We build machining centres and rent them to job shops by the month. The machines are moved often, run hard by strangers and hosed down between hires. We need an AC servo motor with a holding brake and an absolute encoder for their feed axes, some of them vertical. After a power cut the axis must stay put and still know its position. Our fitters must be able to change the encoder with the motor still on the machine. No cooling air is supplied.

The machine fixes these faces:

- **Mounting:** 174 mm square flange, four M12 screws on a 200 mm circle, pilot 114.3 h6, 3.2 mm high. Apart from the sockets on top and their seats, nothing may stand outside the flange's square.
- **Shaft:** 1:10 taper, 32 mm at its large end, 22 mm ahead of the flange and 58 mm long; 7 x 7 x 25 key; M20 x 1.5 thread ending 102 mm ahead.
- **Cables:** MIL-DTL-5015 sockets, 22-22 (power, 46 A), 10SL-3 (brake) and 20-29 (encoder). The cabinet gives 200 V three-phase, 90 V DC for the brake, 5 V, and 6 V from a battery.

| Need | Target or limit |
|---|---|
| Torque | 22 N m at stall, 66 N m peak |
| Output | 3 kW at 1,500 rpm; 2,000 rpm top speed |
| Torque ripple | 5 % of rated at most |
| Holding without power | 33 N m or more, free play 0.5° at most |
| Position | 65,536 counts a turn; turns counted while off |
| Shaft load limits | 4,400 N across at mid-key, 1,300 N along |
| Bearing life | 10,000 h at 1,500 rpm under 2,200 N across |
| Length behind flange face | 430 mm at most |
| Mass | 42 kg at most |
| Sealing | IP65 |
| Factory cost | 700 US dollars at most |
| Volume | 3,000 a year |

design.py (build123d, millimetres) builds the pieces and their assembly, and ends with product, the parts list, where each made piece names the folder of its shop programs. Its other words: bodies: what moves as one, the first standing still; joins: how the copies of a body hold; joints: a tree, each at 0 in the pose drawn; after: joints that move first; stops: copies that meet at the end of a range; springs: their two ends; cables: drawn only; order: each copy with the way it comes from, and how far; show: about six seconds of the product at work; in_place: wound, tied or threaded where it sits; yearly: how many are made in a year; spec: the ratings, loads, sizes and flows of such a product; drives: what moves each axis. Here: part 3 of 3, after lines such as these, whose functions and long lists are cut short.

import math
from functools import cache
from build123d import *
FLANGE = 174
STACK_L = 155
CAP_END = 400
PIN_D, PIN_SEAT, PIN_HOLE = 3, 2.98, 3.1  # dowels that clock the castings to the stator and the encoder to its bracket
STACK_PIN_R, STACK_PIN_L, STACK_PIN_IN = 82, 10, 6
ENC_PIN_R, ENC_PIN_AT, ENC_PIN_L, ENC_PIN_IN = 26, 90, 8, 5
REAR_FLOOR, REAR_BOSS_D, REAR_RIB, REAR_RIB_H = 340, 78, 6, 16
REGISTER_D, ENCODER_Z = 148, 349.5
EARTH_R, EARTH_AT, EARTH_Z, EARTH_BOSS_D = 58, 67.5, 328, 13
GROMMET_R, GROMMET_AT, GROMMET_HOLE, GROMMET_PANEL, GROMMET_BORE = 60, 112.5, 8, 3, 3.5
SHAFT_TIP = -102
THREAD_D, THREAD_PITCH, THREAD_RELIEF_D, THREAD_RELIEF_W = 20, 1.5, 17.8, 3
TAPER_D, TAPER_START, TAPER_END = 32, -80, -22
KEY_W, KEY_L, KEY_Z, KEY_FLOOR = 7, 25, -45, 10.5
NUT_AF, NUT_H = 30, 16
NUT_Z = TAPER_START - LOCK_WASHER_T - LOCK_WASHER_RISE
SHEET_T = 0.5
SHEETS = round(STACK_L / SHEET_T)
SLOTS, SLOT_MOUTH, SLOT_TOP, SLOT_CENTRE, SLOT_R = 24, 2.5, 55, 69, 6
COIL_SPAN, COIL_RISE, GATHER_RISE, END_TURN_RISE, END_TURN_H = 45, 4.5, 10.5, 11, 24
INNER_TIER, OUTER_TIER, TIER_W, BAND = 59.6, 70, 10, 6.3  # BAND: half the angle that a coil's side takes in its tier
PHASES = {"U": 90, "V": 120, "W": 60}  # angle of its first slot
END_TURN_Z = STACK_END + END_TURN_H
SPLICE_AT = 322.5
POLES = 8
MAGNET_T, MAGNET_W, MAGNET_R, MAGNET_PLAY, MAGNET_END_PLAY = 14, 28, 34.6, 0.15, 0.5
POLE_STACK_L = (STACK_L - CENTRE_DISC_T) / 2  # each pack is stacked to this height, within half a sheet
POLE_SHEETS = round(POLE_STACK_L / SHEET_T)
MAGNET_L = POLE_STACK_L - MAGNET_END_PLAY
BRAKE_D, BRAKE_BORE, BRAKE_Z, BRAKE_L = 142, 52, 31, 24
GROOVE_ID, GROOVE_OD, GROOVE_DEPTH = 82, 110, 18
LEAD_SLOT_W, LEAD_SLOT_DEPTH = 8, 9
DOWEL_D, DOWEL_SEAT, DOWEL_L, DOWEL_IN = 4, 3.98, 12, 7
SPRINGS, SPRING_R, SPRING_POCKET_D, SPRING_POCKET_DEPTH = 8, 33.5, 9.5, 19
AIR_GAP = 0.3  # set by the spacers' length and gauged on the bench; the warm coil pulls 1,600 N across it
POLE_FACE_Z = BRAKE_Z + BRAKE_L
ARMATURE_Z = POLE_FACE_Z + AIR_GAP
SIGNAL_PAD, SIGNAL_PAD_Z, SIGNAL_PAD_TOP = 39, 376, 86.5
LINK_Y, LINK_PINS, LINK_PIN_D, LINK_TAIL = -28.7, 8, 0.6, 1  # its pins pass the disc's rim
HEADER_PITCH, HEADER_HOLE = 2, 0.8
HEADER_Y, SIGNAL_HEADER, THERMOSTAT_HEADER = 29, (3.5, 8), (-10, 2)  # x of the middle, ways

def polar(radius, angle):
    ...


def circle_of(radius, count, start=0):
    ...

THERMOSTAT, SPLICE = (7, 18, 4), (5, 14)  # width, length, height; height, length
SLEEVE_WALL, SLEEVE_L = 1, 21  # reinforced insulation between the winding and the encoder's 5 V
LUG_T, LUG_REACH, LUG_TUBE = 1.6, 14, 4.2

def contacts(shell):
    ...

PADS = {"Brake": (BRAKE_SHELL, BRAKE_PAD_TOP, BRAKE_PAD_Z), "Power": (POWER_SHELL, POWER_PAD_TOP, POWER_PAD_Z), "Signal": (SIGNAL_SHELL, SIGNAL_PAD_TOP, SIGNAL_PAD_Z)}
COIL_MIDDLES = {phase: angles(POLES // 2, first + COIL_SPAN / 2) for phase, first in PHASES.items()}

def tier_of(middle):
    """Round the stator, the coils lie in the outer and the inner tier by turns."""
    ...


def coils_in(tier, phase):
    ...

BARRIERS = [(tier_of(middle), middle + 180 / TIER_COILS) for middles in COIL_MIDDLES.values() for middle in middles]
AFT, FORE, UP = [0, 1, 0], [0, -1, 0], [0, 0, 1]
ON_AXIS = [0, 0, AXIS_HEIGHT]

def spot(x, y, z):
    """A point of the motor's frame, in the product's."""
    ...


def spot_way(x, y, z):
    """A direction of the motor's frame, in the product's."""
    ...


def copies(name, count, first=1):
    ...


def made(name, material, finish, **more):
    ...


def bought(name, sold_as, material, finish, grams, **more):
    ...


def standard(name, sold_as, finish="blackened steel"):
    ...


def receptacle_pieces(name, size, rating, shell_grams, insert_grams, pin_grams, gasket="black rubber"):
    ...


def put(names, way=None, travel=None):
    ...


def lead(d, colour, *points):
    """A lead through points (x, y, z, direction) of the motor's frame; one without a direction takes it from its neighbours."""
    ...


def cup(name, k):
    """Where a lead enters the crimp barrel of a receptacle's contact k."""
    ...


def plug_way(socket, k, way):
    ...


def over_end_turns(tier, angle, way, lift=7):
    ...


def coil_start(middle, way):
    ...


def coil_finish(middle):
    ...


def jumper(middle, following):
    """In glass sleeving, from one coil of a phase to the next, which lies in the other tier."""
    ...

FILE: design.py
def star_lead(phase):
    """In glass sleeving, from the end of a phase's last coil to the splice."""
    middle, (beside, lift) = COIL_MIDDLES[phase][-1], STAR_WAYS[phase]
    x, y = polar(INNER_TIER + beside, SPLICE_AT)
    dx, dy = polar(1, SPLICE_AT - 90)
    run = (middle + COIL_SPAN / 2 - SPLICE_AT) % 360
    return lead(1.9, "#e9e4d2", coil_finish(middle), over_end_turns(tier_of(middle), SPLICE_AT + run - 16, -1, lift), over_end_turns(INNER_TIER + 1 + 3 * beside, SPLICE_AT + 24, -1, lift),
                (x - dx * SPLICE[1] / 2, y - dy * SPLICE[1] / 2, END_TURN_Z + SPLICE[0] / 2, (dx, dy, 0)))


def thermostat_lead(k):
    """Double insulated, with a loop that lets the plug pass the bracket's hole before the bracket is seated."""
    x, y = polar(GROMMET_R, GROMMET_AT)
    side = 0.85 * (2 * k - 1)
    end = Vector(OUTER_TIER + side, THERMOSTAT[1] / 2).rotate(Axis.Z, GROMMET_AT)
    loop = [(*polar(radius + side, angle), z) for radius, angle, z in THERMOSTAT_WAY]
    return lead(1.5, "white", (end.X, end.Y, END_TURN_Z + SLEEVE_WALL + THERMOSTAT[2] / 2, (*polar(1, GROMMET_AT + 90), 0)), *loop,
                (x - side, y, REAR_FLOOR - 4, (0, 0, 1)), (x - side, y, ENCODER_Z + 4, (0, 0, 1)), plug_way(THERMOSTAT_HEADER, 1 - k, -1))


JUMPER_LIFT = 8
STAR_WAYS = {"U": (-1.9, 12), "V": (0, 14), "W": (1.9, 11)}  # its place in the splice, its height over the end turns
THERMOSTAT_WAY = [(70, 130, 286), (69, 146, 297), (67, 150, 309), (64, 137, 316), (61, 120, 322)]  # radius, angle, station
# Each lead has slack enough to lift its receptacle and take the insert out of it, or to take the cap off and reach the plugs
POWER_WAYS = {  # colour, contact, way
    "U": ("red", 3, [(-2, 65, 289), (2, 52, 296), (5, 49, 307), (5, 60, 315)]),
    "V": ("white", 1, [(-29, 46, 292), (-18, 42, 302), (-3, 50, 310), (0, 66, 319)]),
    "W": ("black", 2, [(28, 51, 287), (28, 45, 297), (24, 44, 307), (16, 52, 315), (11, 68, 322)]),
}
EARTH_WAY = [(-5, 62, 327), (-15, 58, 323), (-17, 54, 313), (-14, 58, 304), (-9, 68, 305), (-5.5, 79, 313)]
SIGNAL_WAY = [(52, 62), (51, 35), (51, 10), (58, 1), (65, 10), (66, 35), (66, 62)]  # radius and angle, round the encoder and back
SIGNAL_WIRES = [("red", 2), ("black", 1), ("orange", 12), ("green", 0), ("blue", 10), ("white", 15), ("yellow", 9), ("brown", 8)]  # colour, contact


def phase_lead(phase):
    colour, k, way = POWER_WAYS[phase]
    return lead(2.6, colour, coil_start(COIL_MIDDLES[phase][0], 1), *way, cup("Power", k))


def earth_lead():
    x, y = polar(EARTH_R, EARTH_AT)
    dx, dy = polar(1, EARTH_AT + 90)
    return lead(2.6, "#7bb026", (x + dx * LUG_REACH, y + dy * LUG_REACH, EARTH_Z - LUG_TUBE / 2, (dx, dy, 0)), *EARTH_WAY, cup("Power", 0))


def brake_lead(side, k):
    """Out of the slot, and in a loop between the brake and the wall."""
    z, radius = POLE_FACE_Z - LEAD_SLOT_DEPTH / 2, BRAKE_D / 2 + 2.8
    loop = [(*polar(radius, 90 - side * angle), z + rise) for angle, rise in ((5.5, -1), (13, -0.5), (17, 6), (13.5, 12.5), (7, 13))]
    return lead(1.3, "yellow", (side * 0.8, GROOVE_OD / 2 - 0.2, z, (0, 1, 0)), (side * 0.8, BRAKE_D / 2 - 3.5, z, (0, 1, 0)), *loop, cup("Brake", k))


def signal_lead(way):
    colour, k = SIGNAL_WIRES[way]
    z = SIGNAL_PAD_Z + 1.4 * (way - 3.5)
    return lead(1.1, colour, plug_way(SIGNAL_HEADER, way, 1), *[(*polar(*place), z) for place in SIGNAL_WAY], cup("Signal", k))


BEARING_PAIRS = [("Front bearing", 1), ("Rear bearing", 1), ("Encoder bearing", 1), ("Encoder bearing", 2)]
LAMINATIONS, POLE_COPIES = copies("Stator lamination", SHEETS), copies("Pole lamination", 2 * POLE_SHEETS)
COILS = {  # copy by the angle of its middle
    middle: f"{name} {phase}-{k}" for name, tier in (("Coil", OUTER_TIER), ("Inner coil", INNER_TIER)) for phase in PHASES for k, middle in enumerate(coils_in(tier, phase), 1)
}
BARRIER_COILS = [COILS[middle] for middles in COIL_MIDDLES.values() for middle in middles]
PACKS = [(POLE_COPIES[:POLE_SHEETS], copies("Magnet", POLES)), (POLE_COPIES[POLE_SHEETS:], copies("Magnet", POLES, POLES + 1))]
ROTOR_PLATES = ["Rotor front plate-1", "Rotor end plate-1"]
PHASE_WIRE = "enamelled copper wire 1.3 mm, class F, two in hand, wound to a coil of 28 turns"
HEADER_8, HEADER_2 = (f"keyed wire-to-board connector JST PH pattern, {ways} ways, side entry, 2 A, 105 C" for ways in (8, 2))
STACKING_HEADER = f"stacking pin header 1 x {LINK_PINS}, {HEADER_PITCH} mm pitch"
SHAFT_SEAL = "radial shaft seal DIN 3760 AS 35 x 52 x 6 with garter spring, nbr"


def rings_of(bearing, k=1):
    return [f"{bearing} inner ring-{k}", f"{bearing} outer ring-{k}"]


def receptacle_group(name):
    """The insert, crimped to its leads on the bench, is fed out through the way and keyed into its shell."""
    contact_copies = copies(f"{name} contact", len(contacts(PADS[name][0])))
    return {"group": f"{name.lower()} receptacle", "steps": [put([f"{name} insert-1", *contact_copies]), put(f"{name} receptacle-1", UP, 30)]}


def pack_group(name, sheets, magnets):
    return {"group": name, "steps": [put(sheets[0]), *[put(sheet, AFT, 5) for sheet in sheets[1:]], put(magnets, AFT, POLE_STACK_L + 5)]}


product = {
    "name": "AC servo motor 22 N m with brake and absolute encoder",
    "yearly": 3000,
    "pieces": {
        **made("Front housing", "aluminium A356", "aluminium", inside="black paint"),  # painted black outside; face, pilot and room are bare
        **made("Rear bracket", "aluminium A356", "black paint"),
        **made("Cap", "PA6-GF30", "#e8323c plastic"),
        **made("Cap gasket", "foam", "black rubber"),
        **made("Stack ring", "mild steel S235", "black paint", inside="steel"),
        **made("Stack bar", "mild steel S235", "steel"),
        **made("Stator lamination", "electrical steel M400-50A", "black paint", inside="steel"),  # only the welded stack's outside is painted, with its rings
        **standard("Stack dowel", f"ISO2338 {PIN_D}x{STACK_PIN_L}", "steel"),
        # Liners, wedges, papers, wraps and barriers are polyester film faced with aramid paper (NMN), class F like the wire
        **made("Slot liner", "PET", "#e9e4d2 plastic"),
        **made("Slot wedge", "PET", "#e9e4d2 plastic"),
        **made("Phase paper", "PET", "#e9e4d2 plastic"),
        **made("End turn wrap", "PET", "#e9e4d2 plastic"),
        **made("Phase barrier", "PET", "#e9e4d2 plastic"),
        # Only the wire of the stator and brake coils is bought; the maker winds them
        **bought("Coil U", PHASE_WIRE, "copper", "copper", 325),
        **bought("Coil V", PHASE_WIRE, "copper", "copper", 325),
        **bought("Coil W", PHASE_WIRE, "copper", "copper", 325),
        **bought("Inner coil U", PHASE_WIRE, "copper", "copper", 315),
        **bought("Inner coil V", PHASE_WIRE, "copper", "copper", 315),
        **bought("Inner coil W", PHASE_WIRE, "copper", "copper", 315),
        **bought("Thermostat", "bimetal winding thermostat 140 C, opens when hot, 2 A, sleeved", "steel", "white plastic", 2),
        **bought("Thermostat sleeve", "silicone-glass insulating cap, two layers, 1 mm wall, 4 kV, class H", "silicone", "#b5482a plastic", 0.7),
        **bought("Star splice", "insulated crimp splice 6 to 10 mm2", "copper", "white plastic", 2),

        **made("Shaft", "steel C45", "bright steel", threads=[{"male": True, "d": THREAD_D, "pitch": THREAD_PITCH, "from": [0, 0, SHAFT_TIP], "to": [0, 0, TAPER_START - THREAD_RELIEF_W]}]),
        **made("Rotor front plate", "stainless steel 304", "stainless steel"),  # both plates are spot drilled to balance the rotor
        **made("Rotor end plate", "stainless steel 304", "stainless steel"),
        **made("Centre disc", "stainless steel 304", "stainless steel"),
        **made("Rotor rod", "steel C45", "steel"),
        **made("Pole lamination", "electrical steel M400-50A", "steel"),
        **bought("Magnet", f"ferrite block magnet {MAGNET_L} x {MAGNET_W} x {MAGNET_T}, 0.44 T, magnetised across", "ferrite", "dark grey ceramic", 144),
        **bought("Key", "parallel key JIS B 1301, square ends, 7 x 7 x 25", "steel C45", "steel", 9.5),
        **bought("Lock washer", "spring lock washer M20, JIS B 1251 no. 2, 20.2 x 33.8 x 5.1", "spring steel", "zinc steel", 22),
        **bought("Shaft nut", "hexagon nut DIN 934 M20 x 1.5", "steel", "zinc steel", 57, threads=[{"male": False, "d": THREAD_D, "pitch": THREAD_PITCH, "from": [0, 0, 0], "to": [0, 0, NUT_H]}]),
        # Each bearing's balls and seals are drawn as part of its outer ring
        **bought("Front bearing inner ring", "ball bearing 6208-2RS, 40 x 80 x 18", "bearing steel 100Cr6", "steel", 110),
        **bought("Front bearing outer ring", "ball bearing 6208-2RS, 40 x 80 x 18", "bearing steel 100Cr6", "steel", 260),
        **bought("Rear bearing inner ring", "ball bearing 6206-2RS, 30 x 62 x 16", "bearing steel 100Cr6", "steel", 60),
        **bought("Rear bearing outer ring", "ball bearing 6206-2RS, 30 x 62 x 16", "bearing steel 100Cr6", "steel", 140),
        **bought("Front circlip", "shaft circlip DIN 471 40 x 1.75, groove 37.5 x 1.85", "spring steel", "blackened steel", 6, flexible=True),
        **bought("Wave spring", "wave spring washer for bearing 6206, 61.6 x 52.3 x 0.7, 120 N", "spring steel", "bright steel", 4.6),
        **made("Bearing retainer", "mild steel S235", "zinc steel"),
        **standard("Retainer screw", "ISO10642 M4x12"),  # like every screw but the earth screw, it goes in with thread-locking compound
        **made("Seal insert", "steel DC01", "blackened steel"),
        **made("Seal disc", "rubber NBR", "black rubber"),
        **bought("Lip seal", SHAFT_SEAL, "rubber", "black rubber", 17),  # sold 0.3 over its bore and tight on its shaft; drawn as fitted
        **bought("Lip seal spring", SHAFT_SEAL, "spring steel", "bright steel", 1),
        # The castings seat on the stack rings with liquid sealant, on bare faces that carry the earth through
        **standard("Front screw", "ISO4762 M5x90"),
        **standard("Rear bolt", "ISO4762 M5x70"),
        **made("Brake body", "mild steel S235", "zinc steel"),
        **standard("Brake dowel", f"ISO2338 {DOWEL_D}x{DOWEL_L}", "steel"),
        **standard("Brake body screw", "ISO4762 M6x30"),
        **bought("Brake coil", "enamelled copper wire 0.25 mm, wound to a potted brake coil, 90 V DC 33 W", "copper", "copper", 360),
        **made("Brake spring", "spring steel", "steel"),
        **made("Brake spacer", "free-cutting steel 11SMnPb30", "blackened steel"),
        **made("Armature", "mild steel S235", "steel"),
        **made("Brake disc", "steel C45", "steel"),
        **made("Brake lining", "bakelite", "#5a4632 plastic"),  # phenolic friction compound
        **made("Brake plate", "mild steel S235", "steel"),
        **standard("Brake plate screw", "ISO10642 M5x30"),
        **made("Brake hub", "steel C45", "steel"),
        **bought("Earth lug", "bare ring terminal 2.5 mm2, M4", "copper", "tin", 1.3),
        **bought("Earth washer", "spring lock washer M4, DIN 127 B, 4.1 x 7.6 x 0.9", "spring steel", "zinc steel", 0.2),
        **standard("Earth screw", "ISO7045 M4x8", "zinc steel"),
        **bought("Grommet", "slit push-in rubber grommet for an 8 mm hole, 8 x 3.5, 3 mm panel", "rubber NBR", "black rubber", 0.5),  # drawn closed
        **made("Encoder coupling", "PPS-GF40", "#4a3b2c plastic"),
        **made("Coupling spring", "stainless spring steel 301", "stainless steel", flexible=True),
        **standard("Encoder dowel", f"ISO2338 {PIN_D}x{ENC_PIN_L}", "steel"),
        **made("Encoder housing", "aluminium A380", "aluminium"),
        **standard("Encoder screw", "ISO4762 M4x10"),
        **bought("Encoder bearing inner ring", "ball bearing 6900-ZZ, 10 x 22 x 6", "bearing steel 100Cr6", "steel", 3),
        **bought("Encoder bearing outer ring", "ball bearing 6900-ZZ, 10 x 22 x 6", "bearing steel 100Cr6", "steel", 7),
        **bought("Encoder wave spring", "wave spring washer for a 22 mm bearing, 21.6 x 17.8 x 0.3, 30 N", "spring steel", "bright steel", 0.3),
        **made("Encoder shaft", "stainless steel 303", "stainless steel"),
        **bought("Turn magnet", "samarium-cobalt disc magnet 6 x 3, magnetised across", "steel", "nickel", 0.7),
        **bought("Encoder circlip", "shaft circlip DIN 471 10 x 1, groove 9.6 x 1.1", "spring steel", "blackened steel", 0.4, flexible=True),
        **bought("Code disc", "glass code disc 52 x 10 x 1 with a flat, absolute, 1024 lines interpolated to 65536 counts", "glass", "clear", 5.1),
        **bought("Lamp", "collimated infrared LED 850 nm with lens, 7 x 7.5, 50 mA, 125 C", "glass", "clear", 0.7),
        **bought("Opto sensor", "absolute opto encoder chip iC-LNB with interpolator and lamp control, SPI, 5 V 25 mA, 110 C, optoQFN 7 x 5", "glass", "black plastic", 0.1),
        **bought("Reticle", "glass reticle 6 x 4 x 0.5, chrome slits to match the disc", "glass", "clear", 0.03),
        **made("Detector board", "FR4", "green plastic"),
        **standard("Detector screw", "ISO7045 M2x6", "zinc steel"),
        **bought("Board link", STACKING_HEADER, "PA6", "black plastic", 0.07),
        **bought("Link pin", STACKING_HEADER, "brass", "gold", 0.04),
        **made("Main board", "FR4", "green plastic"),
        **bought("Turn counter", "magnetic turn counter chip for a magnet on the shaft's end, counts on battery, 20 uA, 125 C, QFN 4 x 4", "FR4", "black plastic", 0.03),
        **bought("Encoder controller", "microcontroller with SPI, 125 C, LQFP48 7 x 7", "FR4", "black plastic", 0.15),
        **bought("Line driver", "RS-422 driver and receiver, full duplex, 5 V, 125 C, SO-8", "FR4", "black plastic", 0.07),
        **bought("Battery regulator", "low-drop regulator, 6 V to 3.3 V, 2 uA, 125 C, SOT-23-5", "FR4", "black plastic", 0.01),
        **bought("Signal header", HEADER_8, "PA6", "white plastic", 0.5),
        **bought("Signal plug", HEADER_8, "PA6", "white plastic", 0.5),
        **bought("Thermostat header", HEADER_2, "PA6", "white plastic", 0.2),
        **bought("Thermostat plug", HEADER_2, "PA6", "white plastic", 0.2),
        **made("Encoder cover", "PA6-GF30", "black plastic"),
        **standard("Cover screw", "ISO7045 M3x20", "zinc steel"),
        **standard("Cap washer", "ISO7089 M5"),
        **standard("Cap screw", "ISO4762 M5x16"),
        **standard("Cap insert", "INSERT M3x4", "brass"),
        **receptacle_pieces("Brake", "10SL-3P", "3 pins, 200 V 13 A", 8, 2, 0.5, gasket="#5a3a22 plastic"),
        **receptacle_pieces("Power", "22-22P", "4 pins, 500 V 46 A", 25, 13, 2.5),
        **receptacle_pieces("Signal", "20-29P", "17 pins, 200 V 13 A", 22, 10, 0.6),
        **standard("Receptacle screw", "ISO7045 M3x10"),
        **standard("Signal receptacle screw", "ISO7045 M3x8"),
        **made("Warning label", "PET", "#f5e43c plastic"),
        **made("Rating label", "PET", "#e6d98a plastic"),
    },
    "bodies": {
        "stator": ["Front housing-1"],
        "rotor": [  # the lined disc also floats along its spline, and the coupling slides across its slots
            "Shaft-1", *ROTOR_PLATES, "Centre disc-1", *copies("Rotor rod", POLES), *POLE_COPIES, *copies("Magnet", 2 * POLES),
            "Key-1", "Lock washer-1", "Shaft nut-1", "Front circlip-1", "Brake hub-1", "Brake disc-1", *copies("Brake lining", 2),
            *[rings_of(*pair)[0] for pair in BEARING_PAIRS], "Encoder coupling-1", *copies("Coupling spring", 2),
            "Encoder shaft-1", "Encoder circlip-1", "Code disc-1", "Turn magnet-1",
        ],
        "armature": ["Armature-1"],
    },
    "joins": [
        # With the stack on an expanding mandrel and under the press, the bars are TIG welded into both rings; a seam along each corner, dressed flush, ties every sheet to them and earths it
        *[[bar, ring_copy, "weld"] for bar in copies("Stack bar", 8) for ring_copy in copies("Stack ring", 2)],
        *[[a, b, "weld"] for a, b in zip(["Stack ring-1", *LAMINATIONS], [*LAMINATIONS, "Stack ring-2"])],
        # "glue" in the winding is the varnish that bonds it all; thermostat, splice and leads are also laced to the end turns
        *[[liner, LAMINATIONS[0], "glue"] for liner in copies("Slot liner", SLOTS)],
        *[[wedge, liner, "glue"] for wedge, liner in zip(copies("Slot wedge", SLOTS), copies("Slot liner", SLOTS))],
        *[[name, f"Slot liner-{round((middle - COIL_SPAN / 2) * SLOTS / 360) % SLOTS + 1}", "glue"] for middle, name in COILS.items()],
        *[[paper, "Inner coil U-1", "glue"] for paper in copies("Phase paper", 2)], *[[wrap, "Coil U-1", "glue"] for wrap in copies("End turn wrap", 2)],
        *[[barrier, name, "glue"] for barrier, name in zip(copies("Phase barrier", 2 * len(BARRIERS)), 2 * BARRIER_COILS)],
        ["Thermostat-1", "Thermostat sleeve-1", "glue"], ["Thermostat sleeve-1", "Coil U-1", "glue"], ["Star splice-1", COILS[SPLICE_AT], "glue"],
        *[[dowel, ring_copy, "press"] for dowel, ring_copy in zip(copies("Stack dowel", 2), copies("Stack ring", 2))], ["Encoder dowel-1", "Rear bracket-1", "press"],
        # The rotor's sheets are baked into two packs by their bonding varnish; the core is pressed together on its rods, impregnated with resin, and pressed cold on the shaft
        *[[a, b, "glue"] for sheets, _ in PACKS for a, b in zip(sheets, sheets[1:])],
        *[[name, plate, "glue"] for (sheets, magnets), plate in zip(PACKS, (ROTOR_PLATES[0], "Centre disc-1")) for name in (sheets[0], *magnets)],
        ["Centre disc-1", POLE_COPIES[POLE_SHEETS - 1], "glue"],
        *[[rod, plate, "press"] for rod in copies("Rotor rod", POLES) for plate in ROTOR_PLATES],
        # "press" on the hub's bore is a shrink fit
        *[[name, "Shaft-1", "press"] for name in (*ROTOR_PLATES, "Brake hub-1", "Front bearing inner ring-1", "Rear bearing inner ring-1", "Key-1")],
        *[[lining, "Brake disc-1", "glue"] for lining in copies("Brake lining", 2)],
        ["Brake coil-1", "Brake body-1", "glue"], ["Brake dowel-1", "Front housing-1", "press"],
        ["Seal disc-1", "Seal insert-1", "overmould"], ["Seal disc-1", "Front housing-1", "press"], ["Lip seal-1", "Seal insert-1", "press"],
        *[[name, "Encoder housing-1", "glue"] for name in copies("Encoder bearing outer ring", 2)],
        *[[name, "Encoder shaft-1", "glue"] for name in copies("Encoder bearing inner ring", 2)],
        ["Code disc-1", "Encoder shaft-1", "glue"], ["Turn magnet-1", "Encoder shaft-1", "glue"], ["Reticle-1", "Opto sensor-1", "glue"],
        ["Opto sensor-1", "Detector board-1", "solder"], ["Lamp-1", "Main board-1", "solder"],
        ["Front circlip-1", "Shaft-1", "snap"], ["Encoder circlip-1", "Encoder shaft-1", "snap"], ["Grommet-1", "Rear bracket-1", "snap"],
        *[[pin, board, "solder"] for pin in copies("Link pin", LINK_PINS) for board in ("Detector board-1", "Main board-1")],
        ["Signal header-1", "Main board-1", "solder"], ["Thermostat header-1", "Main board-1", "solder"],
        *[[name, "Main board-1", "solder"] for name in ("Turn counter-1", "Encoder controller-1", "Line driver-1", "Battery regulator-1")],
        *[[insert, "Cap-1", "press"] for insert in copies("Cap insert", 4)],  # heat-set, with their knurls melted in
        ["Warning label-1", LAMINATIONS[SHEETS // 3], "glue"], ["Rating label-1", "Stack ring-2", "glue"],
    ],
    "joints": [
        {"name": "shaft", "type": "hinge", "on": "stator", "moves": "rotor", "at": ON_AXIS, "axis": FORE, "after": {"brake": AIR_GAP}},
        # The brake coil pulls the armature off, and the springs push it back
        {"name": "brake", "type": "slide", "on": "stator", "moves": "armature", "at": spot(0, 0, ARMATURE_Z), "axis": FORE, "range": [0, AIR_GAP]},
    ],
    "stops": [
        {"joint": "brake", "at": 0, "between": ["Armature-1", "Brake lining-1"]},
        {"joint": "brake", "at": AIR_GAP, "between": ["Armature-1", "Brake body-1"]},
    ],
    "springs": [
        {"copy": name, "from": ["stator", spot(*point, POLE_FACE_Z - SPRING_POCKET_DEPTH)], "to": ["armature", spot(*point, ARMATURE_Z)]}
        for name, point in zip(copies("Brake spring", SPRINGS), circle_of(SPRING_R, SPRINGS, 180 / SPRINGS))
    ],
    "drives": [
        # All twelve coils and sixteen magnets drive it; from a little below the rated 1,500 rpm the amplifier weakens the field
        {"joint": "shaft", "by": ["Coil U-1", "Magnet-1"], "rated": 22, "peak": 66, "speed": 12000, "brake": True},
    ],
    # Supplies, all from the machine's cabinet, which fuses them, and where the emergency stop opens the motor contactor and the brake supply:
    #   motor    3 x 200 V from the servo amplifier, 12.5 A, 42 A peak: power receptacle (46 A), three 2.5 mm2 leads to coils U, V and W, in star;
    #            its fourth pin earths the rear bracket
    #   brake    90 V DC from the rectifier, 0.4 A: brake receptacle, two leads to the brake coil
    #   encoder  5 V from the amplifier, 0.3 A, and 6 V from the battery, 25 uA for the turn counter alone: signal receptacle, eight leads to the main board
    #            (5 V, 0 V, battery, shield, request pair, data pair); the board link feeds the detector; two leads bring the thermostat to the main board
    "cables": [
        *[phase_lead(phase) for phase in PHASES],
        *[star_lead(phase) for phase in PHASES],
        earth_lead(),
        *[jumper(middle, following) for middles in COIL_MIDDLES.values() for middle, following in zip(middles, middles[1:])],
        brake_lead(-1, 0), brake_lead(1, 2),
        thermostat_lead(0), thermostat_lead(1),
        *[signal_lead(way) for way in range(len(SIGNAL_WIRES))],
    ],
    "order": [
        {"group": "thermostat", "steps": [put("Thermostat sleeve-1"), put("Thermostat-1", spot_way(*polar(1, GROMMET_AT + 90), 0), SLEEVE_L + 5)]},
        {"group": "stator", "steps": [
            put("Stack ring-1"), put(copies("Stack bar", 8), AFT, 25),
            *[put(name, AFT, STACK_L + 25 - k * SHEET_T) for k, name in enumerate(LAMINATIONS)],
            put("Stack ring-2", AFT, 25), put("Stack dowel-1", FORE, 12), put("Stack dowel-2", AFT, 12),
            put(copies("Slot liner", SLOTS), AFT, 191),
            put(copies("Slot wedge", SLOTS), AFT, 191),  # the inserter draws each wedge in with its coil, and the end turns are formed after
            *[{"put": [name], "in_place": "wound"} for name in COILS.values()],
            put(["Phase paper-1", "End turn wrap-1"], FORE, 30), put(copies("Phase barrier", len(BARRIERS)), FORE, 30),
            put(["Phase paper-2", "End turn wrap-2"], AFT, 30), put(copies("Phase barrier", len(BARRIERS), len(BARRIERS) + 1), AFT, 30),
            put("@thermostat", AFT, 10), put("Star splice-1", AFT, 10),
        ]},
        pack_group("front pack", *PACKS[0]), pack_group("rear pack", *PACKS[1]),
        {"group": "rotor core", "steps": [
            put("Rotor front plate-1"), put(copies("Rotor rod", POLES), AFT, 15),
            put("@front pack", AFT, 176), put("Centre disc-1", AFT, 101), put("@rear pack", AFT, 96), put("Rotor end plate-1", AFT, 15),
        ]},
        {"group": "rotor", "steps": [put("Shaft-1"), put("@rotor core", AFT, 256), put("Brake hub-1", FORE, 180), put(rings_of("Rear bearing"), AFT, 30)]},
        {"group": "lined disc", "steps": [put("Brake disc-1"), put("Brake lining-1", FORE, 10), put("Brake lining-2", AFT, 10)]},
        {"group": "brake", "steps": [  # closed with the disc centred on an arbor, then gauged and tested
            put("Brake body-1"), put("Brake coil-1", AFT, 25), put(copies("Brake spring", SPRINGS), AFT, 25), put(copies("Brake spacer", 3), AFT, 10),
            put("Armature-1", AFT, 20), put("@lined disc", AFT, 15), put("Brake plate-1", AFT, 10), put(copies("Brake plate screw", 3), AFT, 35),
        ]},
        {"group": "rear bracket", "steps": [
            put("Rear bracket-1"), put("Encoder dowel-1", AFT, 10), put("Earth lug-1", FORE, 50), put("Earth washer-1", FORE, 52), put("Earth screw-1", FORE, 60),
            put("Wave spring-1", FORE, 55),
        ]},
        {"group": "seal", "steps": [put("Seal insert-1"), put("Seal disc-1", FORE, 15), put(["Lip seal-1", "Lip seal spring-1"], FORE, 15)]},
        {"group": "coupling", "steps": [put("Encoder coupling-1"), put("Coupling spring-1", AFT, 5), put("Coupling spring-2", FORE, 5)]},
        {"group": "detector", "steps": [put("Detector board-1"), put("Opto sensor-1", AFT, 10), put("Reticle-1", AFT, 5), put(["Board link-1", *copies("Link pin", LINK_PINS)], AFT, 10)]},
        {"group": "main board", "steps": [put("Main board-1"), put(["Signal header-1", "Thermostat header-1", "Encoder controller-1", "Line driver-1", "Battery regulator-1"], AFT, 10), put(["Lamp-1", "Turn counter-1"], FORE, 10)]},
        {"group": "encoder", "steps": [
            put("Encoder housing-1"), put(rings_of("Encoder bearing", 1), AFT, 30), put("Encoder wave spring-1", AFT, 25), put(rings_of("Encoder bearing", 2), AFT, 25),
            put("@detector", AFT, 20), put(copies("Detector screw", 2), AFT, 20),
            put("Encoder shaft-1", AFT, 36), put("Encoder circlip-1", FORE, 10), put("Code disc-1", AFT, 15), put("Turn magnet-1", AFT, 10),
            put("@main board", AFT, 15), put("Encoder cover-1", AFT, 15), put(copies("Cover screw", 4), AFT, 25),
        ]},
        *[receptacle_group(name) for name in PADS],
        {"group": "cap", "steps": [
            put("Cap-1"), put(copies("Cap insert", 4), UP, 10), put("Signal receptacle gasket-1", UP, 10),
            put("@signal receptacle", UP, 20), put(copies("Signal receptacle screw", 4), UP, 25),
        ]},
        {"group": "front housing", "steps": [put("Front housing-1"), put("Brake dowel-1", AFT, 60), put("@brake", AFT, 55), put(copies("Brake body screw", 3), AFT, 65)]},
        put("@rotor"),  # upright, with the shoulder behind its stub on a tube anvil, which takes the front bearing's press force past the rear bearing
        put("@front housing", FORE, 185),  # on a guide sleeve in the bearing seat, and turned until the disc finds the hub's teeth
        put(rings_of("Front bearing"), FORE, 135), put("Front circlip-1", FORE, 115),
        put("Bearing retainer-1", FORE, 115), put(copies("Retainer screw", 6), FORE, 25),
        put("@stator", AFT, 271),  # on the fixture's columns, with the shaft between centres
        put(copies("Front screw", 4), FORE, 100),
        put("@rear bracket", AFT, 65), put(copies("Rear bolt", 4), AFT, 85), put("Grommet-1", AFT, 15),
        put("@seal", FORE, 110),
        put(["Brake receptacle gasket-1", "Power receptacle gasket-1"], UP, 10), put("@brake receptacle", UP, 20), put("@power receptacle", UP, 20),
        put(copies("Receptacle screw", 8), UP, 25),
        # Dowels, tabs, slots and the disc's flat set the encoder's zero to the poles (half a turn is two whole periods); the last degree is measured and stored in it
        put("@coupling", AFT, 20), put("@encoder", AFT, 15), put(copies("Encoder screw", 4), AFT, 45),
        put(["Signal plug-1", "Thermostat plug-1"], UP, 12),
        put("Cap gasket-1", AFT, 45), put("@cap", AFT, 50), put(copies("Cap washer", 4), AFT, 50), put(copies("Cap screw", 4), AFT, 65),
        put(["Warning label-1", "Rating label-1"], UP, 10),
        put("Key-1", [-1, 0, 0], 10), put("Lock washer-1", FORE, 25), put("Shaft nut-1", FORE, 22),
    ],
    "show": [
        {"move": {"brake": AIR_GAP}, "seconds": 0.5},
        {"move": {"shaft": 720}, "seconds": 2.5},
        {"move": {"shaft": 630}, "seconds": 0.8},
        {"move": {"shaft": 0}, "seconds": 2},
        {"move": {"brake": 0}, "seconds": 0.5},
    ],
    "spec": {
        "grams": 40000,
        "size": [FLANGE, CAP_END - NUT_Z + NUT_H, None],
        "volts": 200, "watts": 3000, "ip": 65,
        "mates": [["Front housing-1", "PCD 200"], ["Shaft-1", "M20x1.5"]],
        # The shaft loads are limits; the front bearing gives 20,000 hours at 1,500 rpm under half the radial one
        "loads": [{"on": "Shaft-1", "newtons": 4400, "way": [0, 0, -1], "at": spot(0, 0, KEY_Z)}, {"on": "Shaft-1", "newtons": 1300, "way": FORE, "at": spot(0, 0, TAPER_START)},
                  {"joint": "shaft", "newton_metres": 66}],
    },
}
